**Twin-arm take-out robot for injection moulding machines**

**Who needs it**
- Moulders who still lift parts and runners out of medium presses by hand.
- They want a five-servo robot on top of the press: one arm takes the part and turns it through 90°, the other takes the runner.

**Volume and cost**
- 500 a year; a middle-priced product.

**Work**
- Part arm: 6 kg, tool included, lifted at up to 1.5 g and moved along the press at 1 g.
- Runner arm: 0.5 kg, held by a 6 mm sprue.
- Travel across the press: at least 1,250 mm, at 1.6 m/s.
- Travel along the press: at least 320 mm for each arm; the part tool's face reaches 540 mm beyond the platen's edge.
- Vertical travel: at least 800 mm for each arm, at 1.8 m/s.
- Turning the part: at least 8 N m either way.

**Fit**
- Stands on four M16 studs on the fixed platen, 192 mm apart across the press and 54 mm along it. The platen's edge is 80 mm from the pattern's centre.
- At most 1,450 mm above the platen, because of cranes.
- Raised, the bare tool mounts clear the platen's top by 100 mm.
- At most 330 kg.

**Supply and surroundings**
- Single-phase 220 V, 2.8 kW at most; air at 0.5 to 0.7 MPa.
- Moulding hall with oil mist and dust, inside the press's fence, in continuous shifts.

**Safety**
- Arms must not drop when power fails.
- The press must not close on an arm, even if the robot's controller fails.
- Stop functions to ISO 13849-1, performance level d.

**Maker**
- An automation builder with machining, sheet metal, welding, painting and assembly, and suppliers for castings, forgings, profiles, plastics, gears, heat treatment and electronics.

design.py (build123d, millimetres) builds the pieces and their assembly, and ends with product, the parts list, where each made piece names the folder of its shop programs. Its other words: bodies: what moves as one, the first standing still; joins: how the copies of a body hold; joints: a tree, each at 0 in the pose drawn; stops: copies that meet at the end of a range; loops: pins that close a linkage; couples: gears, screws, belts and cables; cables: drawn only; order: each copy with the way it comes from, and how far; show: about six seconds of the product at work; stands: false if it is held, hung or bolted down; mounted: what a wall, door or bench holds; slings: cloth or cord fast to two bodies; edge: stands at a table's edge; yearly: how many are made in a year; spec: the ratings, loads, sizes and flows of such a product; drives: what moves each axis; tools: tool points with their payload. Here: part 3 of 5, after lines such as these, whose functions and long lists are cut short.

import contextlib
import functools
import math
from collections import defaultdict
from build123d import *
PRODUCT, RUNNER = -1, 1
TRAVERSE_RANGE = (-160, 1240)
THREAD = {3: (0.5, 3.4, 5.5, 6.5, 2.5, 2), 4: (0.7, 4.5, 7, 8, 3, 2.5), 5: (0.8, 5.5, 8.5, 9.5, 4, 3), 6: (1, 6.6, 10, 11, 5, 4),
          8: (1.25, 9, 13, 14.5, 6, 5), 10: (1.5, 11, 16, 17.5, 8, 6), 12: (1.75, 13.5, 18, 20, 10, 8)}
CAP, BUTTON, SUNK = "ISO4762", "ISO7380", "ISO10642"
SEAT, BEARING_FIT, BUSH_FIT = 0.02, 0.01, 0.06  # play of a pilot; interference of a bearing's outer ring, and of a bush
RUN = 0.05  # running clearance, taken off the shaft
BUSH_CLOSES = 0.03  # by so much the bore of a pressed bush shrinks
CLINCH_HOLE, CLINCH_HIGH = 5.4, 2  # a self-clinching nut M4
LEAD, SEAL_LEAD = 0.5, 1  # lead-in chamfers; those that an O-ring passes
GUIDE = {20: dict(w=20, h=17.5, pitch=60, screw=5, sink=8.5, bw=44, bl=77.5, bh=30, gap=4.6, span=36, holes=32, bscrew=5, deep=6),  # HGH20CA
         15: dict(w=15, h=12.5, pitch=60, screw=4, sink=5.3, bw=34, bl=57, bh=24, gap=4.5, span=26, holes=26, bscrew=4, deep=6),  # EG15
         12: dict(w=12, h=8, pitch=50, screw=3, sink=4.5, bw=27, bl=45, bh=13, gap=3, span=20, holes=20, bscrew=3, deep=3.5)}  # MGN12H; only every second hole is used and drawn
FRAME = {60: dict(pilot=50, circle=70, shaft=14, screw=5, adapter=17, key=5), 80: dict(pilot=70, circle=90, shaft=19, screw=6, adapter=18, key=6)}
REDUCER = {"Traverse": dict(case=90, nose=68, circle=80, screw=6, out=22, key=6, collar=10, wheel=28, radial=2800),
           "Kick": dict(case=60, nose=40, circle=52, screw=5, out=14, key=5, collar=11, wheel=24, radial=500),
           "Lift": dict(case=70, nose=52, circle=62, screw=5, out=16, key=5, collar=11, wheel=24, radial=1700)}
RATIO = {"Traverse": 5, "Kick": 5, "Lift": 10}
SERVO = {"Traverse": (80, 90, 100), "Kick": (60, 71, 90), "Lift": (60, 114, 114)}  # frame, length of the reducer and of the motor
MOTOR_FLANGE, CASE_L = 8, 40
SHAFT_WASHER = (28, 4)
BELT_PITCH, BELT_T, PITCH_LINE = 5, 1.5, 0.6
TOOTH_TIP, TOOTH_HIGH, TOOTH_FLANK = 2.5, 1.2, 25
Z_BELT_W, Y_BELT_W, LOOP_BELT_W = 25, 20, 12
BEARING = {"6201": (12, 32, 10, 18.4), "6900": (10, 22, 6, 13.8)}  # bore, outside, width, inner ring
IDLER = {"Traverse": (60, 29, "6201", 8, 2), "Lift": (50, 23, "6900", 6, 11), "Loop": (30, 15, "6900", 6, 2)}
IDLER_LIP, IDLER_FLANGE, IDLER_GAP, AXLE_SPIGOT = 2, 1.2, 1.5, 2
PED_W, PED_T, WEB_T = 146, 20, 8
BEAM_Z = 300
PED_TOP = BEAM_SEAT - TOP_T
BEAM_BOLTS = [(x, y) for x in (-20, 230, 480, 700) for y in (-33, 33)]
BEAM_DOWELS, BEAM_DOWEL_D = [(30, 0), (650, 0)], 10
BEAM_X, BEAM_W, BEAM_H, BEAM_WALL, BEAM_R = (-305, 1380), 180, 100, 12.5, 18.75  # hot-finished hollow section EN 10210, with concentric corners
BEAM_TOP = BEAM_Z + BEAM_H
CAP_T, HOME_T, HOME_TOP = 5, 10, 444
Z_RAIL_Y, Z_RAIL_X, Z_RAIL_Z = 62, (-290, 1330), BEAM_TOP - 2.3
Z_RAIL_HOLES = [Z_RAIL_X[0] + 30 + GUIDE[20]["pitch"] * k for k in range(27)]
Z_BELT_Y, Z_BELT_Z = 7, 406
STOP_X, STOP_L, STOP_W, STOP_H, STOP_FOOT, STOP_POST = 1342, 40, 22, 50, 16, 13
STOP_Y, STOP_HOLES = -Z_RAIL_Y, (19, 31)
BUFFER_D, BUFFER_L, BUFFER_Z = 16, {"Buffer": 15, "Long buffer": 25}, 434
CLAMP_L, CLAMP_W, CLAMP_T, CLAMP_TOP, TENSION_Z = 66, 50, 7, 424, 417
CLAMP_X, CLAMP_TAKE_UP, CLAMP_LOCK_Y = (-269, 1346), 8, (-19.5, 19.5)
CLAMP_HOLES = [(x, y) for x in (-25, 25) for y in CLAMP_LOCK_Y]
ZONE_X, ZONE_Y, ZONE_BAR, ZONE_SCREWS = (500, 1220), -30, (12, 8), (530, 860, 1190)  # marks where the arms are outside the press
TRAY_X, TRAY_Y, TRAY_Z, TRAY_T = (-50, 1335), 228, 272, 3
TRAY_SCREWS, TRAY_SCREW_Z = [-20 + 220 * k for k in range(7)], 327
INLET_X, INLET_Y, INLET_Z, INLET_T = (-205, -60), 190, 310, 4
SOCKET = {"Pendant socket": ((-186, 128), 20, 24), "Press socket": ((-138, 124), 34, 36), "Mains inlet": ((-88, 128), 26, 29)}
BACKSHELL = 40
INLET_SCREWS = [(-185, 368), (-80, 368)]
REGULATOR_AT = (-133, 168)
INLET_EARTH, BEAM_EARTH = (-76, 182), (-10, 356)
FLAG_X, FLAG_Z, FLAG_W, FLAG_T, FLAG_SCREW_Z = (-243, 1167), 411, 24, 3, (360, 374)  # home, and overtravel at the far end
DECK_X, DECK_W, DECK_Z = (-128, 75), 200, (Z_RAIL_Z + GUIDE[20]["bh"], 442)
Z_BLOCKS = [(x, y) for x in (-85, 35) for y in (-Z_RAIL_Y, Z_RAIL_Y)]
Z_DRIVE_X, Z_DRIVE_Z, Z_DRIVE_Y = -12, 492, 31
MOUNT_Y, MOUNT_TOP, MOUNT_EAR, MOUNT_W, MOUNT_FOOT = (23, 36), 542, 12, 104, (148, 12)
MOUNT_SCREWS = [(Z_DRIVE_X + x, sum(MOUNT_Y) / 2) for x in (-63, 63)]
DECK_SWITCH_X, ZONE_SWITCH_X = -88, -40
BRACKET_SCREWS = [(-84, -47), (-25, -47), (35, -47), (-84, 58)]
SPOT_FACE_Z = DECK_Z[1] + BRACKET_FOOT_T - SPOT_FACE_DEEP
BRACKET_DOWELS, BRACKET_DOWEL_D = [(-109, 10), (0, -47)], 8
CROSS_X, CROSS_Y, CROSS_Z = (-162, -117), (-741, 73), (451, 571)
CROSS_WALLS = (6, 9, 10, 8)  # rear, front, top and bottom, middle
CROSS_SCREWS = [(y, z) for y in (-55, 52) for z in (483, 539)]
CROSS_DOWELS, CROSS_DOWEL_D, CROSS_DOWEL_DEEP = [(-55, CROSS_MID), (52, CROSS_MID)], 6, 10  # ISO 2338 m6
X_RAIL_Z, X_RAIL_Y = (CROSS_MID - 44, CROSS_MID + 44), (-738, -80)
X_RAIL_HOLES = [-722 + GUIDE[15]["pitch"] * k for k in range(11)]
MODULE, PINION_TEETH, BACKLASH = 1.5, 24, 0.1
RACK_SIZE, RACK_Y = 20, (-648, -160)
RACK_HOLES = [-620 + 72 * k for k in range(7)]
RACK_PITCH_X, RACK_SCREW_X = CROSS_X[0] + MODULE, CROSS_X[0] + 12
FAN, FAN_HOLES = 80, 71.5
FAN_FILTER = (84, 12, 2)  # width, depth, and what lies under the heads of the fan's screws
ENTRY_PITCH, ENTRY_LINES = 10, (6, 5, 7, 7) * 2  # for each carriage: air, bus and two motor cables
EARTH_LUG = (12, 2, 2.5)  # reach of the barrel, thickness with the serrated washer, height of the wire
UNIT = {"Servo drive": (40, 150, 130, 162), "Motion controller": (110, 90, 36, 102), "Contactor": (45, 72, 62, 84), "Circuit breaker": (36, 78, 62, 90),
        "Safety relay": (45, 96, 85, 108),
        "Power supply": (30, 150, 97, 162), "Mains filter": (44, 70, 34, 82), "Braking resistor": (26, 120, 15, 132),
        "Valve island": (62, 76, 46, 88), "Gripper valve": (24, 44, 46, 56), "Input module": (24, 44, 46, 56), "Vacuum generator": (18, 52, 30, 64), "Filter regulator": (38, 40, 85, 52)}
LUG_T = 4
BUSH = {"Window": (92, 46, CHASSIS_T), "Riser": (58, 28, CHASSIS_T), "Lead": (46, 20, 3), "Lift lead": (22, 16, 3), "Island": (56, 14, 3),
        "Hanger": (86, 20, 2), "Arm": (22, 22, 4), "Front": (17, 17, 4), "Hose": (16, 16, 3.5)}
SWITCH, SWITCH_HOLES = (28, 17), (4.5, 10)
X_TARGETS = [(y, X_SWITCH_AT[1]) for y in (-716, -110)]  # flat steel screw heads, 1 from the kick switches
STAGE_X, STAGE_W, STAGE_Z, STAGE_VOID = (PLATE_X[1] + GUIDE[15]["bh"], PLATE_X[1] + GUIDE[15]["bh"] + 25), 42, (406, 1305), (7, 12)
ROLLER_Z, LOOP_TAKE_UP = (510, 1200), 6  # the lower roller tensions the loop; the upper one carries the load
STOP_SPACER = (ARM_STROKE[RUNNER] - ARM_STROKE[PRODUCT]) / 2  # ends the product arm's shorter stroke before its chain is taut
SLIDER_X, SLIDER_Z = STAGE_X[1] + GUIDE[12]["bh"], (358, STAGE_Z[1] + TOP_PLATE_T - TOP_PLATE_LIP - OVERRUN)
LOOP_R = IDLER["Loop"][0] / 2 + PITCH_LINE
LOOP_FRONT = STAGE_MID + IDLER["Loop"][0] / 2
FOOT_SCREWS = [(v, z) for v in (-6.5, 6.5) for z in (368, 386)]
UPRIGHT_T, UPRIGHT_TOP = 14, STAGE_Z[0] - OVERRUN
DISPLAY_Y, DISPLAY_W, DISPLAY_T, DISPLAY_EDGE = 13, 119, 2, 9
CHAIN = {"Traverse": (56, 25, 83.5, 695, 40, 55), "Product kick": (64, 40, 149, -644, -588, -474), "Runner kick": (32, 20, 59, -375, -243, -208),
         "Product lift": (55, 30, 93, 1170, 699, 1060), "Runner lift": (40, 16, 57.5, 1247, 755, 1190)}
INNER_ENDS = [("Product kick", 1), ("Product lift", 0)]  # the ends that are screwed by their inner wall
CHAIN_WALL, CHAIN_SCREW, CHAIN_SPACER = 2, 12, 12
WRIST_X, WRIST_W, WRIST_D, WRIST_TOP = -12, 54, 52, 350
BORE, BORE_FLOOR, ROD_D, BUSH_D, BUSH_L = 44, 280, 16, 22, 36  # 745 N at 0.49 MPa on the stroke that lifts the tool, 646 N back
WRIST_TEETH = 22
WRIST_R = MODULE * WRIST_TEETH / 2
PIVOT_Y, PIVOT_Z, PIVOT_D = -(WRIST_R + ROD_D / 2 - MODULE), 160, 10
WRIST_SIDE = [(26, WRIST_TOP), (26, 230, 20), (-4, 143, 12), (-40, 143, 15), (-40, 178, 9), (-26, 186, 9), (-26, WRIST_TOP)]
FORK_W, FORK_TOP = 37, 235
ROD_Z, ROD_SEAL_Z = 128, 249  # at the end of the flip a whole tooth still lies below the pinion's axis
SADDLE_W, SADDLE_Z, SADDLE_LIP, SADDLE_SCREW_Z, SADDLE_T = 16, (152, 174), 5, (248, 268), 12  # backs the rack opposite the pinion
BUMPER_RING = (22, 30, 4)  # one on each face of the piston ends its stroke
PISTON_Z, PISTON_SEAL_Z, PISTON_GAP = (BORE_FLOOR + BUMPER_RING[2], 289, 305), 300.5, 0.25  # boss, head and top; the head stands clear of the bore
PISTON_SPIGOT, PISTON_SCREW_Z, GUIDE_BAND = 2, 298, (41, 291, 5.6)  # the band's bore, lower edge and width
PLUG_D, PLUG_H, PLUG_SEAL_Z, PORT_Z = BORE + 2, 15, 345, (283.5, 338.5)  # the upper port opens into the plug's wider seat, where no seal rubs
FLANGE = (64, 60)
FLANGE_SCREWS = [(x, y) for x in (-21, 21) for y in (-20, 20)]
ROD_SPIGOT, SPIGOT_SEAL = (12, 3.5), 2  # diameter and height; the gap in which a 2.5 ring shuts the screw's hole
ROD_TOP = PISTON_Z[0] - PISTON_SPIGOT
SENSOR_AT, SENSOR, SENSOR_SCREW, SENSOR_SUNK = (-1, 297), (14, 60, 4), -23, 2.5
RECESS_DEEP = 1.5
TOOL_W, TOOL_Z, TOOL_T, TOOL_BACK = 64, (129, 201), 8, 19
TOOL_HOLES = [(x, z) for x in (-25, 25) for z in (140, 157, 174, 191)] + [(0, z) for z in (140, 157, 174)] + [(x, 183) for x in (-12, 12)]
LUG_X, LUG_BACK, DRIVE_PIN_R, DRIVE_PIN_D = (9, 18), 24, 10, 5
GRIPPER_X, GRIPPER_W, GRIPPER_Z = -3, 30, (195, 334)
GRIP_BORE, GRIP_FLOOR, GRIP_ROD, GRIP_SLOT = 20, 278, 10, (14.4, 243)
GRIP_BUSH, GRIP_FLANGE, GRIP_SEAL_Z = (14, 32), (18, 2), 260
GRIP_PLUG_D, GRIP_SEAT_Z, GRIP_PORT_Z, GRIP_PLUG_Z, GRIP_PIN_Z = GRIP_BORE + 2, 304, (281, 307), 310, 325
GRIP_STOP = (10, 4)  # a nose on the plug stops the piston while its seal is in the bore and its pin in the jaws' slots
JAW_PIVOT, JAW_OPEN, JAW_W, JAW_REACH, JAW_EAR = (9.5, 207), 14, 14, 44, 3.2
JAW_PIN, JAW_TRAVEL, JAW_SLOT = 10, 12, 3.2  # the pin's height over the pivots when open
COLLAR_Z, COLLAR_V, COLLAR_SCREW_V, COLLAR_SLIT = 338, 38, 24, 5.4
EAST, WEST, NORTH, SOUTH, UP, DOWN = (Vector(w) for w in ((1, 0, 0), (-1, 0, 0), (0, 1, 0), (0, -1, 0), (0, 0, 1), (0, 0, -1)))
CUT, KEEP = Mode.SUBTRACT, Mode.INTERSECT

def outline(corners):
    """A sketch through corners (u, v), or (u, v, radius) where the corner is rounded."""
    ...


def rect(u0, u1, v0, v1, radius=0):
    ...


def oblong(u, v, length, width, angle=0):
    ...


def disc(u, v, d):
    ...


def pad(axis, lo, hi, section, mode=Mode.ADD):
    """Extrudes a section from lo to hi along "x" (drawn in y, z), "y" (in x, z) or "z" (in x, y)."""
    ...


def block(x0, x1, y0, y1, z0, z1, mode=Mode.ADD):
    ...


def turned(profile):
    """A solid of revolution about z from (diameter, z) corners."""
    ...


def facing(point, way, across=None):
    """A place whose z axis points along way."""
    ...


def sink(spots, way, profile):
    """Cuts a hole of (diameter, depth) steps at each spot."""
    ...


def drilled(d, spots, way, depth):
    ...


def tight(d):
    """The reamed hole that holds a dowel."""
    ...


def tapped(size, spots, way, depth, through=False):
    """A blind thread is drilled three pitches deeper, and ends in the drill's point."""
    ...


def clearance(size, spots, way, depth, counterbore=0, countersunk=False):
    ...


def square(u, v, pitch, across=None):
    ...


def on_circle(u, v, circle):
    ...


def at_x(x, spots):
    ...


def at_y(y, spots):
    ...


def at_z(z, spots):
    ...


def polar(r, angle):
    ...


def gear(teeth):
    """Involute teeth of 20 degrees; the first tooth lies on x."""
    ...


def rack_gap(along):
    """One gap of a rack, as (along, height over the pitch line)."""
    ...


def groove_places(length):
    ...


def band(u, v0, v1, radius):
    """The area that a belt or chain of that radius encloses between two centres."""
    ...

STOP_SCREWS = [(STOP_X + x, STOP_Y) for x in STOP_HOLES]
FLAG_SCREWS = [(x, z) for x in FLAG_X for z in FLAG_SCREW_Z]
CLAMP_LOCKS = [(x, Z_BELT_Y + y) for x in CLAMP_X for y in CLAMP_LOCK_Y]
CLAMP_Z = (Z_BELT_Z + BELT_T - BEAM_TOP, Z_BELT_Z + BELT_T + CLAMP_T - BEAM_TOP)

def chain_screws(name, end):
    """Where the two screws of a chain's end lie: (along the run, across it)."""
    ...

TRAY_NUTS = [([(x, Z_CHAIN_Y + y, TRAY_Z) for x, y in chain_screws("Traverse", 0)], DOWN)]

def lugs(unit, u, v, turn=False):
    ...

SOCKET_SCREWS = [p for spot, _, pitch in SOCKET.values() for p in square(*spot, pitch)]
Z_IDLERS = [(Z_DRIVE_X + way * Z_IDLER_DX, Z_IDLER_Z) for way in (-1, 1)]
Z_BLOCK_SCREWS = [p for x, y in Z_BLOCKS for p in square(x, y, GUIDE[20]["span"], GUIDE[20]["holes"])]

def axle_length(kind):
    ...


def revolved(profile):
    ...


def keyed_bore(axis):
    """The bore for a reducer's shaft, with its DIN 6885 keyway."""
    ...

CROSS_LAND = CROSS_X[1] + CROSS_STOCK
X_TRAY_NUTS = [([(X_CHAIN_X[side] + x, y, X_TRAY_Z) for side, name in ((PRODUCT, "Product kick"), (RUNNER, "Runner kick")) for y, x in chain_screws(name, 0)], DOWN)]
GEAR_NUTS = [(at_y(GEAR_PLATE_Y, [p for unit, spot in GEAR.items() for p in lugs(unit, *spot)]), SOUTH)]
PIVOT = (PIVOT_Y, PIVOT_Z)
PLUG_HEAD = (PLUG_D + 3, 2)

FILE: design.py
def make_wrist_body():
    half, (sy, sz), (sw, sl, _), sd = WRIST_W / 2, SENSOR_AT, SENSOR, SENSOR_SUNK
    _, seat, wide, _ = BEARING["6900"]
    with BuildPart() as part:
        pad("x", -half, half, WRIST_SIDE)
        pad("y", -50, 50, [(-FORK_W / 2, 100), (FORK_W / 2, 100), (FORK_W / 2, FORK_TOP, 9), (-FORK_W / 2, FORK_TOP, 9)], CUT)
        deep = WRIST_TOP - BORE_FLOOR
        sink([(0, 0, WRIST_TOP)], DOWN, [(PLUG_HEAD[0], 0), PLUG_HEAD, (PLUG_D + 2 * SEAL_LEAD, PLUG_HEAD[1]), (PLUG_D, PLUG_HEAD[1] + SEAL_LEAD), (PLUG_D, PLUG_H + 1), (BORE, PLUG_H + 1 + SEAL_LEAD), (BORE, deep),
                                         (BUSH_D, deep), (BUSH_D, deep + BUSH_L), (ROD_D + 2, deep + BUSH_L), (ROD_D + 2, WRIST_TOP - FORK_TOP + 1)])
        tapped(4, at_z(WRIST_TOP, FLANGE_SCREWS), DOWN, 15)
        tapped(5, [(-half, 0, z) for z in PORT_Z], EAST, half - BORE / 2 + 1, through=True)
        for way in (EAST, WEST):
            sink([(-way.X * half, *PIVOT)], way, [(seat - BEARING_FIT + 2 * LEAD, 0), (seat - BEARING_FIT, LEAD), (seat - BEARING_FIT, wide), (seat - 3, wide), (seat - 3, half)])
        pad("y", -WRIST_D / 2, RECESS_DEEP - WRIST_D / 2, rect(-14, 14, 260, 320, 5.5), CUT)
        pad("x", half - sd, half, oblong(sy, sz, sl, sw, 90), CUT)
        pad("x", half - sd, half, oblong(10, 236, 62, 13, 90), CUT)
        tapped(3, [(half - sd, sy, sz + SENSOR_SCREW)], WEST, 7.5)
        tapped(5, [(0, WRIST_D / 2, z) for z in SADDLE_SCREW_Z], SOUTH, 9.5)
    return part.part


def seal_groove(d, z, cord, bore=None):
    """The groove of an O-ring on a shaft or piston, which squeezes it by about a seventh."""
    root, half = round((bore or d) - 2 * 0.84 * cord, 1), {1.5: 2, 2: 2.65, 2.5: 3.15}[cord] / 2
    return [(d, z - half), (root, z - half), (root, z + half), (d, z + half)]


def make_wrist_piston():
    d, (boss, head, top), (spigot, wide, _), (root, low, band) = BORE - 2 * PISTON_GAP, PISTON_Z, BUMPER_RING, GUIDE_BAND
    with BuildPart() as part:
        add(turned([(0, ROD_TOP), (spigot, ROD_TOP), (spigot, boss), (wide, boss), (wide, head), (d - 2 * LEAD, head), (d, head + LEAD), (d, low - 0.1), (root, low - 0.1), (root, low + band + 0.1), (d, low + band + 0.1),
                    *seal_groove(d, PISTON_SEAL_Z, 2.5, BORE), (d, top - LEAD), (d - 2 * LEAD, top), (spigot, top), (spigot, top + PISTON_SPIGOT), (0, top + PISTON_SPIGOT)]))
        drilled(ROD_SPIGOT[0], [(0, 0, ROD_TOP)], UP, ROD_SPIGOT[1] + SPIGOT_SEAL)
        clearance(6, [(0, 0, top + PISTON_SPIGOT)], DOWN, top + PISTON_SPIGOT - ROD_TOP, top + PISTON_SPIGOT - PISTON_SCREW_Z)
    return part.part


WRIST_GAPS = [PIVOT_Z + k * MODULE * math.pi for k in range(-7, 4)]


def rod_profile():
    d, spigot, end = ROD_D - RUN, ROD_SPIGOT[0] - RUN, ROD_TOP + ROD_SPIGOT[1]
    return [(0, ROD_Z), (d - 2 * LEAD, ROD_Z), (d, ROD_Z + LEAD), *seal_groove(d, ROD_SEAL_Z, 2), (d, ROD_TOP), (spigot, ROD_TOP), (spigot, end - LEAD), (spigot - 2 * LEAD, end), (0, end)]


def make_wrist_rack():
    with BuildPart() as part:
        add(turned(rod_profile()))
        pad("x", -ROD_D, ROD_D, Sketch() + [outline([(PIVOT_Y + WRIST_R - h, z) for z, h in rack_gap(gap)]) for gap in WRIST_GAPS], CUT)
        tapped(6, [(0, 0, ROD_TOP + ROD_SPIGOT[1])], DOWN, 16)
    return part.part


def make_rack_guide():
    """Its greased saddle takes the thrust of the teeth, so that bush and piston carry no side load."""
    (z0, z1), rear, clear, top = SADDLE_Z, WRIST_D / 2, ROD_D / 2 + 1.5, SADDLE_SCREW_Z[1] + 10
    with BuildPart() as part:
        pad("x", -SADDLE_W / 2, SADDLE_W / 2, [(SADDLE_LIP, z0), (clear + 8, z0, 4), (rear + SADDLE_T, FORK_TOP - 10, 20), (rear + SADDLE_T, top, 2), (rear, top), (rear, FORK_TOP - 3, 5.5),
                                               (clear, FORK_TOP - 19, 8), (clear, z1 + 6, 5.5), (SADDLE_LIP, z1)])
        drilled(ROD_D, [(0, 0, z0)], UP, FORK_TOP - z0)
        clearance(5, [(0, rear + SADDLE_T, z) for z in SADDLE_SCREW_Z], SOUTH, SADDLE_T, SADDLE_T / 2)  # sunk, since the runner arm passes behind
    return part.part

def make_rod_bush():
    d, bore, z0 = BUSH_D + BUSH_FIT, ROD_D + BUSH_CLOSES, BORE_FLOOR - BUSH_L
    return revolved([(bore + 2 * LEAD, z0), (d - 2 * LEAD, z0), (d, z0 + LEAD), (d, BORE_FLOOR), (bore + 2 * LEAD, BORE_FLOOR), (bore, BORE_FLOOR - LEAD), (bore, z0 + LEAD)])


def make_cylinder_plug():
    d, nose, z0, z1, (head, thick) = PLUG_D - 2 * RUN, BUMPER_RING[1] + 4, WRIST_TOP - PLUG_H, PORT_Z[1] + 3, PLUG_HEAD
    return revolved([(0, z0), (nose, z0), (nose, z1), (d - 2 * LEAD, z1), (d, z1 + LEAD), *seal_groove(d, PLUG_SEAL_Z, 2.5), (d, WRIST_TOP - thick), (head - 0.2, WRIST_TOP - thick), (head - 0.2, WRIST_TOP), (0, WRIST_TOP)])


def make_wrist_flange():
    (length, width), top, face = FLANGE, SLIDER_Z[0], SLIDER_X - WRIST_X
    with BuildPart() as part:
        pad("z", WRIST_TOP, top, rect(-length / 2, length / 2, -width / 2, width / 2, 4))
        pad("z", top, UPRIGHT_TOP, rect(face - UPRIGHT_T, face, -15, 15, 2))
        clearance(4, at_z(top, FLANGE_SCREWS), DOWN, top - WRIST_TOP, 4.3)
        clearance(5, at_x(face, FOOT_SCREWS), WEST, UPRIGHT_T)
    return part.part


def make_wrist_pinion():
    wide = 2 * LUG_X[0] - 0.2
    with BuildPart() as part:
        pad("z", -wide / 2, wide / 2, gear(WRIST_TEETH))
        drilled(PIVOT_D, [(0, 0, wide / 2)], DOWN, wide)
        drilled(DRIVE_PIN_D, [(-DRIVE_PIN_R, 0, wide / 2)], DOWN, wide)
    return part.part


def make_tool_plate():
    (z0, z1), (inner, outer), back = TOOL_Z, LUG_X, PIVOT_Y - TOOL_BACK
    face = back - TOOL_T
    with BuildPart() as part:
        pad("y", face, back, [(-TOOL_W / 2, z0, 2), (TOOL_W / 2, z0, 2), (TOOL_W / 2, z1, 2), (12, z1, 2), (12, z1 - 8, 5.5), (-12, z1 - 8, 5.5), (-12, z1, 2), (-TOOL_W / 2, z1, 2)])
        top = PIVOT_Z + 13
        for way in (-1, 1):
            pad("y", back, PIVOT_Y + LUG_BACK, rect(way * inner, way * outer, z0, top, 2))
        for x in (-12, 12):
            pad("y", face, face + 2, oblong(x, z0 + 14, 56, 5.6, 90), CUT)
        tapped(5, at_y(face, TOOL_HOLES), NORTH, TOOL_T, through=True)
        drilled(tight(PIVOT_D), [(outer, *PIVOT)], WEST, 2 * outer)
        drilled(tight(DRIVE_PIN_D), [(outer, PIVOT_Y - DRIVE_PIN_R, PIVOT_Z)], WEST, 2 * outer)
    return part.part


# Runner gripper

def make_gripper_collar():
    """A slit collar: the gripper is turned to suit the runner, then clamped."""
    top, face = SLIDER_Z[0], SLIDER_X - GRIPPER_X
    with BuildPart() as part:
        pad("z", COLLAR_Z, top, [(face - UPRIGHT_T, -15, 2), (15, -15, 2), (15, COLLAR_V, 2), (-15, COLLAR_V, 2), (-15, 15, 6), (face - UPRIGHT_T, 15, 2)])
        pad("z", top, UPRIGHT_TOP, rect(face - UPRIGHT_T, face, -15, 15, 2))
        drilled(GRIP_PLUG_D, [(0, 0, top)], DOWN, top - COLLAR_Z)
        block(-COLLAR_SLIT / 2, COLLAR_SLIT / 2, 0, COLLAR_V, COLLAR_Z, top, CUT)
        clearance(5, at_x(face, FOOT_SCREWS), WEST, UPRIGHT_T)
        clearance(5, [(15, COLLAR_SCREW_V, (COLLAR_Z + top) / 2)], WEST, 15, 5.5)
        tapped(5, [(-15, COLLAR_SCREW_V, (COLLAR_Z + top) / 2)], EAST, 15, through=True)
    return part.part


GRIP_SENSOR_AT, GRIP_SENSOR, GRIP_SENSOR_SCREW, GRIP_SENSOR_SET = (4, 260), (7, 34, 3), -11, 4  # it is set by a slot
GRIP_GROOVE = (-7, 268, 78, 6.4, 1.5)  # place, length, width and depth of the long groove beside it
GRIP_MAGNET, GRIP_MAGNET_Z = (4, 8), 251
CROSS_PIN_Z = JAW_PIVOT[1] + JAW_PIN


def make_gripper_body():
    half, (z0, z1), (slot, slot_top), seat = GRIPPER_W / 2, GRIPPER_Z, GRIP_SLOT, GRIP_BUSH[0]
    with BuildPart() as part:
        pad("z", z0, z1, rect(-half, half, -half, half))
        deep, wide = z1 - GRIP_FLOOR + GRIP_FLANGE[1], z1 - GRIP_SEAT_Z
        sink([(0, 0, z1)], DOWN, [(GRIP_PLUG_D + 2 * SEAL_LEAD, 0), (GRIP_PLUG_D, SEAL_LEAD), (GRIP_PLUG_D, wide), (GRIP_BORE, wide + SEAL_LEAD), (GRIP_BORE, deep), (seat, deep), (seat, z1 - slot_top + 6)])
        pad("x", -half, half, [(-slot / 2, z0), (slot / 2, z0), (slot / 2, slot_top, 6.5), (-slot / 2, slot_top, 6.5)], CUT)
        drilled(tight(4), [(way * JAW_PIVOT[0], -half, JAW_PIVOT[1]) for way in (-1, 1)] + [(0, -half, GRIP_PIN_Z)], NORTH, 2 * half)
        drilled(3.4, [(0, half, CROSS_PIN_Z)], SOUTH, half)  # the cross pin goes in here
        tapped(5, [(-half, 0, z) for z in GRIP_PORT_Z], EAST, half - GRIP_BORE / 2 + 1, through=True)
        pad("y", -half, GRIP_SENSOR[2] - half, oblong(*GRIP_SENSOR_AT, GRIP_SENSOR[1] + GRIP_SENSOR_SET, GRIP_SENSOR[0], 90), CUT)
        pad("y", -half, GRIP_GROOVE[4] - half, oblong(*GRIP_GROOVE[:4], 90), CUT)
        tapped(3, [(GRIP_SENSOR_AT[0], GRIP_SENSOR[2] - half, GRIP_SENSOR_AT[1] + GRIP_SENSOR_SCREW)], NORTH, 9, through=True)
    return part.part


def make_gripper_bush():
    (d, length), (flange, thick), bore = GRIP_BUSH, GRIP_FLANGE, GRIP_ROD + BUSH_CLOSES
    d, z0, z1 = d + BUSH_FIT, GRIP_FLOOR - length, GRIP_FLOOR
    return revolved([(bore + 2 * LEAD, z0), (d - 2 * LEAD, z0), (d, z0 + LEAD), (d, z1 - thick), (flange, z1 - thick), (flange, z1), (bore + 2 * LEAD, z1), (bore, z1 - LEAD), (bore, z0 + LEAD)])


def make_gripper_plug():
    d, z0, (nose, long) = GRIP_PLUG_D - RUN, GRIP_PLUG_Z, GRIP_STOP
    with BuildPart() as part:
        add(turned([(0, z0 - long), (nose - 2 * LEAD, z0 - long), (nose, z0 - long + LEAD), (nose, z0),
                    (d - 2 * LEAD, z0), (d, z0 + LEAD), *seal_groove(d, z0 + 5, 2), (d, SLIDER_Z[0] - 1 - LEAD), (d - 2 * LEAD, SLIDER_Z[0] - 1), (0, SLIDER_Z[0] - 1)]))
        drilled(4, [(0, -d / 2, GRIP_PIN_Z)], NORTH, d)
    return part.part


def make_gripper_piston():
    """Its rod is guided by the bush, so that its head stands clear of the bore."""
    d, rod, z0, neck = GRIP_BORE - 0.3, GRIP_ROD - RUN, GRIP_FLOOR, CROSS_PIN_Z + JAW_TRAVEL + 6
    with BuildPart() as part:
        add(turned([(0, CROSS_PIN_Z - 4), (5, CROSS_PIN_Z - 4), (6, CROSS_PIN_Z - 3.5), (6, neck), (rod - 2 * LEAD, neck), (rod, neck + LEAD), *seal_groove(rod, GRIP_SEAL_Z, 1.5), (rod, z0), (14, z0), (14, z0 + 6),
                    (d - 2 * LEAD, z0 + 6), (d, z0 + 6 + LEAD), *seal_groove(d, z0 + 10, 2, GRIP_BORE), (d, z0 + 14 - LEAD), (d - 2 * LEAD, z0 + 14), (0, z0 + 14)]))
        drilled(tight(3), [(0, -3, CROSS_PIN_Z)], NORTH, 6)
        drilled(GRIP_MAGNET[0] + 0.1, [(0, -GRIP_ROD / 2, GRIP_MAGNET_Z)], NORTH, GRIP_ROD)
    return part.part


# Where the cross pin lies in a jaw's own plane, with the jaw open and shut
PIN_OPEN, PIN_SHUT = Vector(JAW_PIVOT[0], JAW_PIN).rotate(Axis.Z, JAW_OPEN), Vector(JAW_PIVOT[0], JAW_PIN + JAW_TRAVEL)
SLOT_WAY = (PIN_SHUT - PIN_OPEN).normalized()
JAW_CROSS_CUTS = ((-4, 0, 4), 2.8, 1.3)  # places, width and depth of the grooves that cut the ridges into teeth


def make_jaw():
    """Drawn shut, about its pivot; the gripper's axis lies toward +x."""
    middle, half, tip, (places, wide, deep) = JAW_PIVOT[0], JAW_W / 2, -JAW_REACH, JAW_CROSS_CUTS
    on_slot = lambda spot, along, across: tuple(spot + SLOT_WAY * along + SLOT_WAY.cross(UP) * across)[:2]
    length = (PIN_SHUT - PIN_OPEN).length + 5
    with BuildPart() as part:
        pad("y", -half, half, [(-4.5, 4.5), (4.3, 4.5), (4.3, -14, 4), (middle, -24), (middle, tip), (2, tip, 1.5), (-4.5, -12, 10)])
        pad("y", JAW_EAR, half, [(-4.5, 0), (4.3, 0), (*on_slot(PIN_OPEN, -4, 4.8), 3), (*on_slot(PIN_SHUT, 3, 4.8), 1), (*on_slot(PIN_SHUT, 3, -6), 1), (-4.5, 4.5)])
        pad("y", JAW_EAR, half, oblong(*on_slot(PIN_OPEN, length / 2 - 0.5, 0), length + JAW_SLOT, JAW_SLOT, math.degrees(math.atan2(SLOT_WAY.Y, SLOT_WAY.X))), CUT)
        for k in range(4):
            pad("y", -half, half, disc(middle + 1.9, tip + 3 + 4.6 * k, 5.4), CUT)
        for y in places:
            block(middle - deep, middle, y - wide / 2, y + wide / 2, tip, -14, CUT)
        drilled(4.2, [(0, -half, 0)], NORTH, JAW_W)
    return part.part


# Bought parts

@functools.cache
def make_screw(kind, size, length):
    _, _, head, _, cap_key, key = THREAD[size]
    shank = [(0, -length), (0.8 * size, -length), (size, 0.1 * size - length)]
    high = {CAP: size, BUTTON: 0.55 * size, SUNK: 0}[kind]
    wide = {3: 5.7, 4: 7.6, 5: 9.5, 6: 10.5, 8: 14}.get(size)
    crown = ([(size, 0), (head, 0), (head, 0.9 * size), (0.9 * head, size)] if kind == CAP else [(size, 0), (wide, 0), (wide, 0.15 * high), (0.8 * wide, 0.65 * high), (0.8 * size, high)] if kind == BUTTON
             else [(size, -0.62 * size), (2.24 * size, 0)])
    with BuildPart() as part:
        add(turned([*shank, *crown, (0, high)]))
        with BuildSketch(Plane.XY.offset(high)):
            RegularPolygon((cap_key if kind == CAP else key) / 2, 6, major_radius=False)
        extrude(amount=-(0.55 if kind == CAP else 0.4) * size, mode=CUT)
    return part.part


def make_dowel(d, length):
    return revolved([(0, 0), (0.8 * d, 0), (d, 0.1 * d), (d, length - 0.1 * d), (0.8 * d, length), (0, length)])


def make_ring(inside, outside, length):
    return revolved([(inside, 0), (outside, 0), (outside, length), (inside, length)])


def make_disc(d, length):
    return revolved([(0, 0), (d, 0), (d, length), (0, length)])


def make_pad():
    return revolved([(0, 0), (10, 0), (9, -3), (0, -3)])


def make_nut(size, across, high, insert=0):
    with BuildPart() as part:
        with BuildSketch():
            RegularPolygon(across / 2, 6, major_radius=False)
        extrude(amount=high)
        if insert:
            add(turned([(0, high), (0.94 * across, high), (0.8 * across, high + insert), (0, high + insert)]))
        drilled(size, [(0, 0, 0)], UP, high + insert)
    return part.part


def make_stop_spacer():
    with BuildPart() as part:
        with BuildSketch():
            RegularPolygon(5, 6, major_radius=False)
        extrude(amount=STOP_SPACER)
        add(turned([(0, -10), (5, -10), (6, -9.5), (6, 0), (0, 0)]))
        drilled(6, [(0, 0, STOP_SPACER)], DOWN, 12)
    return part.part


def make_clinch_nut():
    return revolved([(4, -0.9), (CLINCH_HOLE, -0.9), (CLINCH_HOLE, 0), (7.9, 0), (7.9, CLINCH_HIGH), (4, CLINCH_HIGH)])


def make_earth_lug():
    reach, thick, wire = EARTH_LUG
    with BuildPart() as part:
        pad("z", 0, thick, disc(0, 0, 8))
        block(0, reach - 6, -1.5, 1.5, 0, thick)
        pad("x", reach - 7, reach, disc(0, wire, 4.6))
        clearance(4, [(0, 0, 0)], UP, thick)
    return part.part


def make_bearing_ring(name, outer):
    bore, outside, wide, race = BEARING[name]
    return make_ring(race + 0.1, outside, wide) if outer else make_ring(bore, race, wide)


def make_o_ring(bore, cord):
    with BuildPart() as part:
        Torus((bore + cord) / 2, cord / 2)
    return part.part


def rail_section(g, grow=0):
    half, h, waist = g["w"] / 2 + grow, g["h"] + grow, 0.12 * g["w"]
    right = [(half, 0), (half, 0.42 * g["h"] + grow), (half - waist, 0.52 * g["h"] + grow), (half - waist, 0.68 * g["h"] - grow), (half, 0.78 * g["h"] - grow), (half, h - 0.6), (half - 0.6, h)]
    return right + [(-y, z) for y, z in right[::-1]]


def make_rail(size, ends, holes):
    g = GUIDE[size]
    with BuildPart() as part:
        pad("x", *ends, rail_section(g))
        clearance(g["screw"], [(x, 0, g["h"]) for x in holes], DOWN, g["h"], g["sink"])
    return part.part


def make_guide_block(size):
    g = GUIDE[size]
    half, steel = g["bw"] / 2, g["span"] / 2 + 7
    with BuildPart() as part:
        block(-steel, steel, -half, half, g["gap"], g["bh"])
        block(-g["bl"] / 2, g["bl"] / 2, 0.5 - half, half - 0.5, g["gap"], g["bh"] - 0.8)  # end caps with wipers
        pad("x", -g["bl"], g["bl"], rail_section(g, RUN), CUT)
        drilled(g["bscrew"], at_z(g["bh"], square(0, 0, g["span"], g["holes"])), DOWN, g["deep"])
    return part.part


def make_reducer_case(axis):
    """Its mounting face lies at z = 0, and its shaft points along +z."""
    frame, length, _ = SERVO[axis]
    f, r, end = FRAME[frame], REDUCER[axis], -length
    with BuildPart() as part:
        add(turned([(0, 3), (r["nose"] - 1, 3), (r["nose"] - SEAT, 2.5), (r["nose"] - SEAT, 0), (frame, 0), (frame, end + f["adapter"]), (0, end + f["adapter"])]))
        pad("z", -CASE_L, 0, disc(0, 0, r["case"]))
        pad("z", end, end + f["adapter"], rect(-frame / 2, frame / 2, -frame / 2, frame / 2, 5))
        sink([(0, 0, 3)], DOWN, [(r["out"] + 3.1, 0), (r["out"] + 3.1, 23), (frame - 20, 23), (frame - 20, 40), (f["shaft"] + 12.1, 40), (f["shaft"] + 12.1, -end - 1), (f["pilot"], -end - 1), (f["pilot"], 3 - end)])
        drilled(r["screw"], at_z(0, on_circle(0, 0, r["circle"])), DOWN, 12)
        drilled(f["screw"], at_z(end, on_circle(0, 0, f["circle"])), UP, 12)
    return part.part


def make_reducer_output(axis):
    frame, f = SERVO[axis][0], REDUCER[axis]
    end = f["collar"] + f["wheel"] - 0.5
    with BuildPart() as part:
        add(turned([(0, -36.95), (frame - 20.1, -36.95), (frame - 20.1, -20.05), (f["out"] + 3, -20.05), (f["out"] + 3, f["collar"]), (f["out"] - SEAT, f["collar"]), (f["out"] - SEAT, end - LEAD), (f["out"] - 1, end), (0, end)]))
        block(f["out"] / 2 - 2, f["out"] / 2 + f["key"] / 2 - 0.5, -f["key"] / 2, f["key"] / 2, f["collar"] + 2, end - 2)
        drilled(6, [(0, 0, end)], DOWN, 16)
    return part.part


def make_reducer_input(axis):
    frame, length, _ = SERVO[axis]
    f, end = FRAME[frame], 4.5 - length
    with BuildPart() as part:
        add(turned([(0, -37.5), (f["shaft"] + 12, -37.5), (f["shaft"] + 12, end), (f["shaft"], end), (f["shaft"], end + 25.5), (0, end + 25.5)]))
        block(0, f["shaft"] / 2 + 2.3, -f["key"] / 2, f["key"] / 2, end, end + 25.5, CUT)
    return part.part


def make_motor(axis):
    """Stator with encoder, and brake on the lift motors; its flange lies at z = 0, and its socket on +x."""
    frame, _, length = SERVO[axis]
    f, half = FRAME[frame], frame / 2
    notch = f["circle"] / math.sqrt(8) - THREAD[f["screw"]][2] / 2 - 1
    with BuildPart() as part:
        pad("z", -MOTOR_FLANGE, 0, rect(-half, half, -half, half, 5))
        pad("z", -length + 22, -MOTOR_FLANGE, [(a * u, b * v) for a, b, turn in ((1, 1, 1), (-1, 1, -1), (-1, -1, 1), (1, -1, -1)) for u, v in [(half, notch), (notch, notch), (notch, half)][::turn]])
        pad("z", -length, -length + 22, [(a * u, b * v) for a, b, turn in ((1, 1, 1), (-1, 1, -1), (-1, -1, 1), (1, -1, -1)) for u, v in [(half, notch - frame / 7), (notch - frame / 7, half)][::turn]])
        pad("z", 0, 3, disc(0, 0, f["pilot"] - SEAT))
        pad("x", half, half + 12, rect(-9, 9, -length + 3, -length + 25, 3))
        sink([(0, 0, 3)], DOWN, [(f["shaft"] + 0.1, 0), (f["shaft"] + 0.1, 18), (half + 1, 18), (half + 1, 63), (f["shaft"] + 0.1, 63), (f["shaft"] + 0.1, 75)])
        clearance(f["screw"], at_z(0, on_circle(0, 0, f["circle"])), DOWN, MOTOR_FLANGE)
    return part.part


def make_rotor(frame):
    f = FRAME[frame]
    d = f["shaft"] - SEAT
    with BuildPart() as part:
        add(turned([(0, -71.95), (d, -71.95), (d, -59.95), (frame / 2, -59.95), (frame / 2, -15.05), (d, -15.05), (d, 30), (0, 30)]))
        block(0, f["shaft"] / 2 + 2, -f["key"] / 2, f["key"] / 2, 6, 28)
    return part.part


def make_pulley(teeth, axis):
    tip, step = teeth * BELT_PITCH / 2 / math.pi - PITCH_LINE, 2 * math.pi / teeth
    with BuildPart() as part:
        pad("z", 0, REDUCER[axis]["wheel"], [polar(r, step * (k + a)) for k in range(teeth) for r, a in ((tip, -0.13), (tip, 0.13), (tip - 1.1, 0.23), (tip - 1.1, 0.77))])
        keyed_bore(axis)
    return part.part


def make_belt_run(length, width, clamp):
    """The straight run of an open belt, drawn on under its drive"""
    tip, root = TOOTH_TIP / 2, TOOTH_TIP / 2 + TOOTH_HIGH * math.tan(math.radians(TOOTH_FLANK))
    with BuildPart() as part:
        block(0, length, -width / 2, width / 2, 0, BELT_T)
        for x in [end + x for end in (clamp / 2, length - clamp / 2) for x in groove_places(clamp)]:
            pad("y", -width / 2, width / 2, [(x - root, 0), (x - tip, -TOOTH_HIGH), (x + tip, -TOOTH_HIGH), (x + root, 0)])
    return part.part


def make_belt_wrap(pulley_r, idler_r, reach, height, width):
    """The part of an open belt that is wrapped round the pulley and its idlers, and so travels with the drive. It lies on the straight run, whose back is z = 0."""
    t, centre, axle = BELT_T, height - PITCH_LINE, BELT_T + idler_r
    leaves = math.atan2(centre - axle, reach) - math.acos((pulley_r + t + idler_r) / math.hypot(reach, centre - axle))
    c, s = math.cos(leaves), math.sin(leaves)
    with BuildSketch() as sketch:
        with BuildLine():
            for pulley, idler in ((pulley_r, idler_r + t), (pulley_r + t, idler_r)):
                ThreePointArc((-pulley * c, centre - pulley * s), (0, centre + pulley), (pulley * c, centre - pulley * s))
                for way in (-1, 1):
                    ThreePointArc((way * reach, axle - idler), (way * (reach - idler), axle), (way * (reach - idler * c), axle + idler * s))
                    Line((way * (reach - idler * c), axle + idler * s), (way * pulley * c, centre - pulley * s))
            for way in (-1, 1):
                Line((way * reach, 0), (way * reach, t))
        make_face()
    with BuildPart() as part:
        pad("y", -width / 2, width / 2, sketch.sketch)
        block(-reach, reach, -width / 2, width / 2, 0, t / 2)
    return part.part


def make_loop_belt():
    with BuildPart() as part:
        for radius, mode in ((LOOP_R + BELT_T, Mode.ADD), (LOOP_R, CUT)):
            pad("y", -LOOP_BELT_W / 2, LOOP_BELT_W / 2, band(LOOP_FRONT - LOOP_R, *ROLLER_Z, radius), mode)
    return part.part


def make_chain(name):
    """A closed cable chain: x along the run, the fixed run on z = 0, the moving run above it."""
    width, high, radius, bend, *ends = CHAIN[name]
    w, way = CHAIN_WALL, math.copysign(1, bend - ends[0])

    def run(outer, inner):
        with BuildSketch() as sketch:
            with BuildLine():
                for r in (outer, inner):
                    Line((ends[0], radius - r), (bend, radius - r))
                    ThreePointArc((bend, radius - r), (bend + way * r, radius), (bend, radius + r))
                    Line((bend, radius + r), (ends[1], radius + r))
                Line((ends[0], radius - outer), (ends[0], radius - inner))
                Line((ends[1], radius + outer), (ends[1], radius + inner))
            make_face()
        return sketch.sketch

    with BuildPart() as part:
        pad("y", -width / 2, width / 2, run(radius, radius - high))
        pad("y", w - width / 2, width / 2 - w, run(radius - w, radius - high + w), CUT)
        for end, up in ((0, -1), (1, 1)):  # the end brackets are open, for their screws
            seat, lid = (radius + up * r for r in ((radius - high, radius) if (name, end) in INNER_ENDS else (radius, radius - high)))
            out, x0, x1 = math.copysign(1, seat - lid), ends[end], ends[end] + way * 2 * CHAIN_SCREW
            block(x0, x1, w - width / 2, width / 2 - w, lid, lid + out * w, CUT)
            clearance(4, [(x, y, seat - out * w) for x, y in chain_screws(name, end)], UP * out, w)
    return part.part


def make_unit(name):
    """Control or air gear on two lugs; it stands on z = 0, with its terminals on top."""
    width, length, depth, reach = UNIT[name]
    with BuildPart() as part:
        pad("z", 0, depth - 6, rect(-width / 2, width / 2, -length / 2, length / 2, 2))
        pad("z", 0, LUG_T, rect(-8, 8, -reach / 2 - 6, reach / 2 + 6, 3))
        for y in (-0.3 * length, 0, 0.3 * length):
            block(-0.3 * width, 0.3 * width, y - 0.11 * length, y + 0.11 * length, depth - 6, depth)
        clearance(4, at_z(0, lugs(name, 0, 0)), UP, LUG_T)
    return part.part


def make_fan():
    with BuildPart() as part:
        pad("z", 0, 25, rect(-FAN / 2, FAN / 2, -FAN / 2, FAN / 2, 4))
        drilled(FAN - 4, [(0, 0, 0)], UP, 25)
        pad("z", 2, 23, disc(0, 0, 32))
        for k in range(4):
            pad("z", 20, 23, oblong(*polar(26, k * math.pi / 2), 27, 4, 90 * k))  # it blows out over its struts, into the housing
        drilled(4, at_z(0, square(0, 0, FAN_HOLES)), UP, 25)
    return part.part


def make_fan_filter():
    """It lies on the cowl, under the heads of the fan's screws. Its mat is drawn solid, behind a grille that snaps off."""
    wide, deep, foot = FAN_FILTER
    with BuildPart() as part:
        pad("z", 0, deep, rect(-wide / 2, wide / 2, -wide / 2, wide / 2, 4))
        for k in range(-3, 4):
            pad("z", deep - 2, deep, oblong(0, 9 * k, 62, 5), CUT)
        clearance(4, at_z(deep, square(0, 0, FAN_HOLES)), DOWN, deep, deep - foot)
    return part.part


def make_socket(name):
    """A keyed panel connector on a square flange; its plug comes from +z. Its terminals lie in a closed backshell, which ends in a cord grip."""
    _, hole, pitch = SOCKET[name]
    half, d, grip = pitch / 2 + 4.5, hole - 0.4, 14 - BACKSHELL
    with BuildPart() as part:
        pad("z", 0, 3, rect(-half, half, -half, half, 4))
        add(turned([(0, -BACKSHELL), (14, -BACKSHELL), (17, 3 - BACKSHELL), (17, grip), (d, grip + 2), (d, 0), (hole, 0), (hole, 20), (hole - 4, 20), (hole - 4, 8), (0, 8)]))
        block(hole / 2 - 4, hole / 2 - 1, -1.5, 1.5, 8, 18)
        clearance(4, at_z(0, square(0, 0, pitch)), UP, 3)
    return part.part


def make_switch():
    """It lies on z = 0. The front-sensing type looks along +x, the top-sensing one along +z."""
    length, size = SWITCH
    with BuildPart() as part:
        pad("z", 0, size, [(0, -size / 2), (length, -size / 2, 5), (length, size / 2, 5), (0, size / 2)])
        clearance(3, [(SWITCH_HOLES[0], way * SWITCH_HOLES[1] / 2, size) for way in (-1, 1)], DOWN, size, 3.5)
    return part.part


def make_buffer(name):
    length = BUFFER_L[name]
    return revolved([(0, -8), (5, -8), (6, -7.5), (6, 0), (BUFFER_D, 0), (BUFFER_D, length - 3), (BUFFER_D - 5, length), (0, length)])


def make_panel_insert(size, hole, depth, bezel):
    """A square bezel on z = 0, and a round body with a barb behind the panel."""
    with BuildPart() as part:
        pad("z", 0, bezel, rect(-size / 2, size / 2, -size / 2, size / 2, 2))
        add(turned([(0, 0), (hole - 0.4, 0), (hole - 0.4, -DISPLAY_T - 0.2), (hole + 0.8, -DISPLAY_T - 0.2), (hole - 1, -DISPLAY_T - 3), (hole - 1, -depth), (0, -depth)]))
        if depth > 10:
            block(-11, 11, -9, 12, bezel - 1, bezel, CUT)
    return part.part


def make_display():
    with BuildPart() as part:
        block(-11, 11, -9, 12, 3, 4)
    return part.part


def make_fitting(size, across, high, thread):
    with BuildPart() as part:
        with BuildSketch():
            RegularPolygon(across / 2, 6, major_radius=False)
        extrude(amount=high / 2)
        add(turned([(0, -thread), (size - 0.8, -thread), (size, 0.4 - thread), (size, 0), (across - 1, 0), (across - 1, high), (0, high)]))
        drilled(size / 2, [(0, 0, high)], DOWN, high + thread)
    return part.part


def make_bush(name):
    """Its flange lies on z = 0, and its sleeve is squeezed into the hole below."""
    length, width, wall = BUSH[name]
    ring = lambda grow: oblong(0, 0, length + grow, width + grow) if length > width else disc(0, 0, width + grow)
    with BuildPart() as part:
        pad("z", 0, 1.2, ring(3))
        pad("z", -wall, 0, ring(0.4))
        if name == "Window":  # it grips each line
            for k, d in enumerate(ENTRY_LINES):
                drilled(d, [((k - (len(ENTRY_LINES) - 1) / 2) * ENTRY_PITCH, 0, -wall)], UP, wall + 1.2)
        else:
            pad("z", -wall, 1.2, ring(-2), CUT)
    return part.part


def make_sensor(width, length, depth, screw, slot):
    with BuildPart() as part:
        pad("z", 0, depth, oblong(0, 0, length - 0.2, width - 0.2))
        pad("z", 0, depth, oblong(screw, 0, THREAD[3][1] + slot, THREAD[3][1]) if slot else disc(screw, 0, THREAD[3][1]), CUT)
    return part.part


# Assembly: where each copy lies, what carries it, and when it goes in. The screws of drives, guides and arms get medium thread locker.

PLACES, BODIES, BOUGHT = defaultdict(list), {"frame": []}, {}
JOINS, JOINTS, COUPLES, LOOPS, SLINGS, DRIVES, CABLES = [], [], [], [], [], [], []
BENCHES = [[]]  # the robot's steps, and those of the groups that are being built aside
HERE = Location()
ARM = {PRODUCT: "product", RUNNER: "runner"}


def place(name, body, *places):
    first = len(PLACES[name]) + 1
    PLACES[name] += places
    names = [f"{name}-{k}" for k in range(first, first + len(places))]
    BODIES.setdefault(body, []).extend(names)
    return names


def put(names, way=None, travel=60):
    """A step of the order: way is the side that the copies come from, or a word for what is laid in place."""
    how = {} if way is None else {"in_place": way} if isinstance(way, str) else {"from": list(way), "travel": travel}
    BENCHES[-1].append({"put": names, **how})
    return names


def fit(name, body, places, way=None, travel=60):
    """Places and puts one copy, or a list of them."""
    several = isinstance(places, list)
    names = put(place(name, body, *(places if several else [places])), way, travel)
    return names if several else names[0]


@contextlib.contextmanager
def group(name, way, travel):
    BENCHES.append([])
    yield
    steps = BENCHES.pop()
    BENCHES[-1].append({"group": name, "steps": steps})
    put(["@" + name], way, travel)


def fasten(kind, size, length, body, spots, way, sunk=0):
    """Screws whose heads bear on the spots, sunk so deep in a hollow piece, driven along way."""
    name = f"{dict(ISO4762='Cap', ISO7380='Button', ISO10642='Countersunk')[kind]} screw M{size}x{length}"
    BOUGHT[name] = {"bought": f"{kind} M{size}x{length}"}
    return fit(name, body, [facing(spot, -way) for spot in spots], -way, length + size + 2 + sunk)


def dowel(d, length, body, spots, way, into):
    """Pins that stand on the spots, point along way, and come from there."""
    name = f"Dowel {d}x{length}"
    BOUGHT[name] = {"bought": f"ISO2338 {d}x{length}"}
    names = fit(name, body, [facing(spot, way) for spot in spots], way, length + 20)
    JOINS.extend([pin, into, "press"] for pin in names)
    return names


def seal(bore, cord, body, at):
    name = f"O-ring {bore}x{cord}"
    BOUGHT[name] = {"bought": f"ORING {bore}x{cord}"}
    fit(name, body, Pos(at), "opened")


def clinch(body, into, where, rows):
    BOUGHT["Clinch nut M4"] = {"bought": "CLINCH M4"}
    for spots, out in rows:
        seats = [where * facing(spot, out) for spot in spots]
        JOINS.extend([nut, into, "press"] for nut in fit("Clinch nut M4", body, seats, axis_of(seats[0]), 8))


def clinched(name, body, where, rows, way, travel):
    """A sheet piece that gets its nuts on the bench."""
    with group(f"{name.lower()} {len(PLACES[name]) + 1}", way, travel):
        copy = fit(name, body, where)
        clinch(body, copy, where, rows)
    return copy


def earth(body, at, out, toward, length=6):
    """A ring terminal on bare metal, under a screw of its own; returns where its wire ends."""
    where, (reach, thick, wire) = facing(at, out, toward), EARTH_LUG
    fit("Earth lug", body, where, out, 10)
    fasten(BUTTON, 4, length, body, local(where, [(0, 0, thick)]), -out)
    return local(where, [(reach, 0, wire)])[0]


def bush(name, body, into, at, out, along=None):
    JOINS.append([fit(f"{name} bush", body, facing(at, out, along), out, 10), into, "press"])


def joint(kind, name, on, moves, at, axis, span=None, **more):
    JOINTS.append({"name": name, "type": kind, "on": on, "moves": moves, "at": list(Vector(at)), "axis": list(axis)} | ({"range": list(span)} if span else {}) | more)


def local(where, spots):
    return [(where * Pos(spot)).position for spot in spots]


def axis_of(where):
    return Plane(where).z_dir


def rail(name, size, body, lie, holes, length):
    g = GUIDE[size]
    fit(name, body, lie, axis_of(lie), 40)
    fasten(CAP, g["screw"], length, body, local(lie, [(x, 0, g["h"] - g["sink"]) for x in holes]), -axis_of(lie))


def unit(name, body, at, out, across, length=8):
    where = facing(at, out, across)
    fit(name, body, where, out, 30)
    fasten(BUTTON, 4, length, body, local(where, at_z(LUG_T, lugs(name, 0, 0))), -out)


def switch(body, at, out, along, name="Front switch"):
    where = facing(at, out, along)
    fit(name, body, where, out, 30)
    fasten(CAP, 3, 20, body, local(where, [(SWITCH_HOLES[0], way * SWITCH_HOLES[1] / 2, SWITCH[1] - 3.5) for way in (-1, 1)]), -out)


def buffer(body, at, out, name="Buffer"):
    fit(name, body, facing(at, out), out, 25)


def sensor(name, body, at, out, screw, length):
    where = facing(at, out, UP)
    fit(name, body, where, out, 20)
    fasten(BUTTON, 3, length, body, local(where, [screw]), -out)


def reducer(axis, label, body, seat, wall, phase=0):
    """A planetary reducer, pushed into its seat from behind and screwed from the front."""
    f, way = REDUCER[axis], axis_of(seat)
    parts = [*place(f"{axis} reducer case", body, seat), *place(f"{axis} reducer output", f"{label} shaft", seat * Rot(0, 0, phase)), *place(f"{axis} reducer input", f"{label} rotor", seat)]
    put(parts, -way, 110)
    fasten(SUNK, f["screw"], 2 * wall, body, local(seat, at_z(wall, on_circle(0, 0, f["circle"]))), -way)
    joint("hinge", f"{label} shaft", body, f"{label} shaft", seat.position, way)
    joint("hinge", f"{label} rotor", body, f"{label} rotor", seat.position, way)
    COUPLES.append({"follows": f"{label} rotor", "drive": f"{label} shaft", "ratio": RATIO[axis], "between": [parts[2], parts[1]], "unit": True})


def wheel(name, label, axis, seat, phase=0):
    """A pulley or pinion, keyed on the reducer's shaft and held by an end washer."""
    f, way, body = REDUCER[axis], axis_of(seat), f"{label} shaft"
    copy = fit(name, body, seat * Pos(0, 0, f["collar"]) * Rot(0, 0, phase), way, 40)
    fit("Shaft washer", body, seat * Pos(0, 0, f["collar"] + f["wheel"]), way, 20)
    fasten(SUNK, 6, 16, body, local(seat, [(0, 0, f["collar"] + f["wheel"] + SHAFT_WASHER[1])]), -way)
    return copy


def motor(kind, label, body, seat, socket, **rating):
    """A servo on its reducer; its keyed shaft goes into the hollow input."""
    frame, length, _ = SERVO[kind]
    f, way = FRAME[frame], axis_of(seat)
    at = seat.position - way * length
    stator, = place(f"{kind} motor", body, facing(at, way, socket))
    rotor, = place(f"{kind} rotor", f"{label} rotor", seat * Pos(0, 0, -length))
    put([stator, rotor], -way, 40)
    fasten(CAP, f["screw"], 16, body, local(facing(at, way, socket), at_z(-MOTOR_FLANGE, on_circle(0, 0, f["circle"]))), way)
    DRIVES.append({"joint": label, "by": [stator, rotor], **rating})


def bearing(name, fixed, turning, where, way):
    """Puts both rings, the outer one with retaining compound; returns the inner and the outer one."""
    for ring in ("inner", "outer"):
        BOUGHT[f"Bearing {name} {ring}"] = {"bought": f"BEARING {name}"}
    return put(place(f"Bearing {name} inner", fixed, where) + place(f"Bearing {name} outer", turning, where), way, 25)


def idler(kind, label, body, at, out):
    """A roller on two bearings and a hollow axle, which one screw holds; a loop roller's goes through the stage into a lock nut."""
    _, _, size, screw, web = IDLER[kind]
    wide, where, top = BEARING[size][2], facing(at, out), axle_length(kind)
    with group(label, out, 40):
        roller = fit(f"{kind} idler", label, where * Pos(0, 0, IDLER_GAP))
        for z, way in ((IDLER_GAP, -out), (IDLER_GAP + wide + web, out)):
            JOINS.append([bearing(size, body, label, where * Pos(0, 0, z), way)[1], roller, "press"])
        fit(f"{kind} axle", body, where, -out, 40)
    BOUGHT[f"Washer M{screw}"] = {"bought": f"ISO7089 M{screw}"}
    fit(f"Washer M{screw}", body, where * Pos(0, 0, top), out, 15)
    fasten(BUTTON, screw, {"Traverse": 35, "Lift": 40, "Loop": 70}[kind], body, local(where, [(0, 0, top + 1.6)]), -out)
    if kind == "Loop":
        BOUGHT["Lock nut M6"] = {"bought": "ISO7040 M6"}
        for name, depth in (("Washer M6", 0), ("Lock nut M6", 1.6)):
            fit(name, body, facing(at - out * (STAGE_W - AXLE_SPIGOT + depth), -out), -out, 15)
    joint("hinge", label, body, label, at, out)
    return roller


def chain(name, lie, body, ends, lengths):
    """A cable chain between two bodies, with two screws at each end. Each bend rolls along by half of the stroke."""
    _, high, radius, *_ = CHAIN[name]
    SLINGS.append([fit(f"{name} chain", body, lie, "threaded"), *ends])
    for end, (on, length) in enumerate(zip(ends, lengths)):
        up, inside = 2 * end - 1, (name, end) in INNER_ENDS
        z = radius + up * (radius - high + CHAIN_WALL if inside else radius - CHAIN_WALL)
        fasten(BUTTON if length < 40 else CAP, 4, length, on, local(lie, at_z(z, chain_screws(name, end))), axis_of(lie) * (-up if inside else up))


def weld(copy, *others):
    JOINS.extend([copy, other, "weld"] for other in others)


# Pedestal and traverse beam, MIG welded

foot = fit("Foot", "frame", HERE)
near_side = fit("Pedestal side", "frame", Pos(0, (PED_T - PED_W) / 2, 0), UP, 40)
webs = [fit(name, "frame", HERE, NORTH, 160) for name in ("Front web", "Rear web")]
far_side = fit("Pedestal side", "frame", Pos(0, (PED_W - PED_T) / 2, 0), NORTH, 40)
pedestal_top = fit("Pedestal top", "frame", HERE, UP, 40)
for copy in (foot, pedestal_top, *webs):
    weld(copy, near_side, far_side)
dowel(BEAM_DOWEL_D, 28, "frame", at_z(PED_TOP + 1, BEAM_DOWELS), UP, pedestal_top)
with group("traverse beam", UP, 60):
    beam = fit("Traverse beam", "frame", HERE)
    weld(beam, fit("Beam cap", "frame", HERE, EAST, 20), fit("Home plate", "frame", HERE, WEST, 20))
fasten(CAP, 12, 30, "frame", at_z(BEAM_Z + BEAM_WALL, BEAM_BOLTS), DOWN, BEAM_H - BEAM_WALL)

for y in (-Z_RAIL_Y, Z_RAIL_Y):
    rail("Traverse rail", 20, "frame", Pos(0, y, Z_RAIL_Z), Z_RAIL_HOLES, 16)
buffer("frame", (BEAM_X[0], STOP_Y, BUFFER_Z), EAST)
clinched("Traverse tray", "frame", HERE, TRAY_NUTS, NORTH, 40)
fasten(BUTTON, 6, 12, "frame", [(x, BEAM_W / 2 + TRAY_T, TRAY_SCREW_Z) for x in TRAY_SCREWS], SOUTH)
fit("Zone bar", "frame", HERE, UP, 40)
fasten(CAP, 5, 12, "frame", [(x, ZONE_Y, BEAM_TOP + ZONE_BAR[1] - 5) for x in ZONE_SCREWS], DOWN)
fit("Home flag", "frame", [Pos(x, 0, 0) for x in FLAG_X], NORTH, 40)
fasten(BUTTON, 4, 10, "frame", at_y(BEAM_W / 2 + FLAG_T, FLAG_SCREWS), SOUTH)
fit("Inlet bracket", "frame", HERE, NORTH, 40)
fasten(BUTTON, 6, 12, "frame", at_y(BEAM_W / 2 + INLET_T, INLET_SCREWS), SOUTH)
for name, (spot, _, _) in SOCKET.items():
    fit(name, "frame", facing((*spot, INLET_Z), DOWN, EAST), DOWN, 60)
fasten(BUTTON, 4, 8, "frame", at_z(INLET_Z - 3, SOCKET_SCREWS), UP)
unit("Filter regulator", "frame", (*REGULATOR_AT, INLET_Z + INLET_T), UP, NORTH)
inlet_earth = earth("frame", (*INLET_EARTH, INLET_Z + INLET_T), UP, SOUTH)
beam_earth = earth("frame", *at_y(BEAM_W / 2, [BEAM_EARTH]), NORTH, WEST, 8)

# Traverse carriage: a 750 W servo and a 5:1 reducer draw it along an open belt

Z_SEAT = facing((Z_DRIVE_X, Z_DRIVE_Y, Z_DRIVE_Z), SOUTH, EAST)
joint("slide", "traverse", "frame", "carriage", (Z_DRIVE_X, -Z_RAIL_Y, Z_RAIL_Z), EAST, TRAVERSE_RANGE)
with group("carriage", EAST, 1600):
    deck = fit("Deck", "carriage", HERE)
    fit("Block 20", "carriage", [Pos(x, y, Z_RAIL_Z) for x, y in Z_BLOCKS], DOWN, 30)
    fasten(CAP, 5, 14, "carriage", at_z(DECK_Z[1] - 5.3, Z_BLOCK_SCREWS), DOWN)
    switch("carriage", (ZONE_SWITCH_X, ZONE_Y, DECK_Z[0]), DOWN, EAST, "Top switch")
    switch("carriage", (DECK_SWITCH_X, DECK_W / 2, DECK_Z[1] - 1), NORTH, DOWN)
    with group("traverse drive", UP, 60):
        fit("Traverse mount", "carriage", HERE)
        reducer("Traverse", "traverse", "carriage", Z_SEAT, Z_DRIVE_Y - MOUNT_Y[0])
        z_pulley = wheel("Traverse pulley", "traverse", "Traverse", Z_SEAT)
        z_idlers = [idler("Traverse", f"traverse idler {k}", "carriage", spot, SOUTH) for k, spot in enumerate(at_y(MOUNT_Y[0], Z_IDLERS), 1)]
        motor("Traverse", "traverse", "carriage", Z_SEAT, UP, rated=390, peak=1050, speed=1800)  # the drive limits the peak to what the belt's teeth bear
    fasten(CAP, 6, 25, "carriage", at_z(DECK_Z[1] + MOUNT_FOOT[1], MOUNT_SCREWS), DOWN)
    dowel(BRACKET_DOWEL_D, 24, "carriage", at_z(DECK_Z[1] - 13, BRACKET_DOWELS), UP, deck)
    fit("Cross bracket", "carriage", HERE, UP, 260)
    fasten(CAP, 10, 25, "carriage", at_z(SPOT_FACE_Z, BRACKET_SCREWS), DOWN)

fit("Stop bracket", "frame", Pos(STOP_X, STOP_Y, BEAM_TOP), UP, 40)
fasten(CAP, 6, 20, "frame", at_z(BEAM_TOP + STOP_FOOT - 6.5, STOP_SCREWS), DOWN)
buffer("frame", (STOP_X, STOP_Y, BUFFER_Z), WEST, "Long buffer")
Z_CLAMPS = [Pos(x, Z_BELT_Y, BEAM_TOP) * Rot(0, 0, turn) for x, turn in zip(CLAMP_X, (180, 0))]
Z_BELT_X = (CLAMP_X[0] - CLAMP_L / 2, CLAMP_X[1] + CLAMP_L / 2)
fit("Clamp base", "frame", Z_CLAMPS, UP, 40)
z_belt = place("Traverse belt", "frame", Pos(Z_BELT_X[0], Z_BELT_Y, Z_BELT_Z)) + place("Traverse belt wrap", "carriage", Pos(Z_DRIVE_X, Z_BELT_Y, Z_BELT_Z + BELT_T))
put(z_belt, "threaded")
for name, clamp in zip(("Clamp block", "Belt bracket"), Z_CLAMPS):
    fit(name, "frame", clamp, UP, 40)
    fasten(CAP, 5, 14, "frame", local(clamp, at_z(CLAMP_Z[1], CLAMP_HOLES)), DOWN)
fasten(CAP, 6, 30, "frame", [(BEAM_X[0] - HOME_T, Z_BELT_Y, TENSION_Z)], EAST)
fasten(CAP, 5, 25, "frame", at_z(BEAM_TOP + CLAMP_Z[1], CLAMP_LOCKS), DOWN)
COUPLES.append({"follows": "traverse shaft", "drive": "traverse", "between": [z_pulley, z_belt[0]], "belt": z_belt[1]})
COUPLES += [{"follows": f"traverse idler {k}", "drive": "traverse shaft", "between": [roller, z_pulley], "belt": z_belt[1], "crossed": True} for k, roller in enumerate(z_idlers, 1)]

# Crosswise beam

with group("crosswise beam", WEST, 80):
    cross_beam = fit("Cross beam", "carriage", HERE)
    dowel(CROSS_DOWEL_D, 18, "carriage", at_x(CROSS_X[1] - 9, CROSS_DOWELS), EAST, cross_beam)
    for z in X_RAIL_Z:
        rail("Kick rail", 15, "carriage", facing((CROSS_X[1], 0, z), EAST, NORTH), X_RAIL_HOLES, 16)
    fasten(CAP, 5, 10, "carriage", at_x(CROSS_LAND, X_TARGETS), WEST)
    rack = fit("Rack", "carriage", HERE, UP, 40)
    fasten(CAP, 5, 25, "carriage", [(RACK_SCREW_X, y, CROSS_Z[1] + RACK_SIZE - 6) for y in RACK_HOLES], DOWN)
fasten(CAP, 8, 25, "carriage", at_x(CROSS_X[1] - CROSS_WALLS[1], CROSS_SCREWS), EAST, CROSS_X[1] - CROSS_X[0])
clinched("Cross tray", "carriage", HERE, X_TRAY_NUTS, WEST, 40)
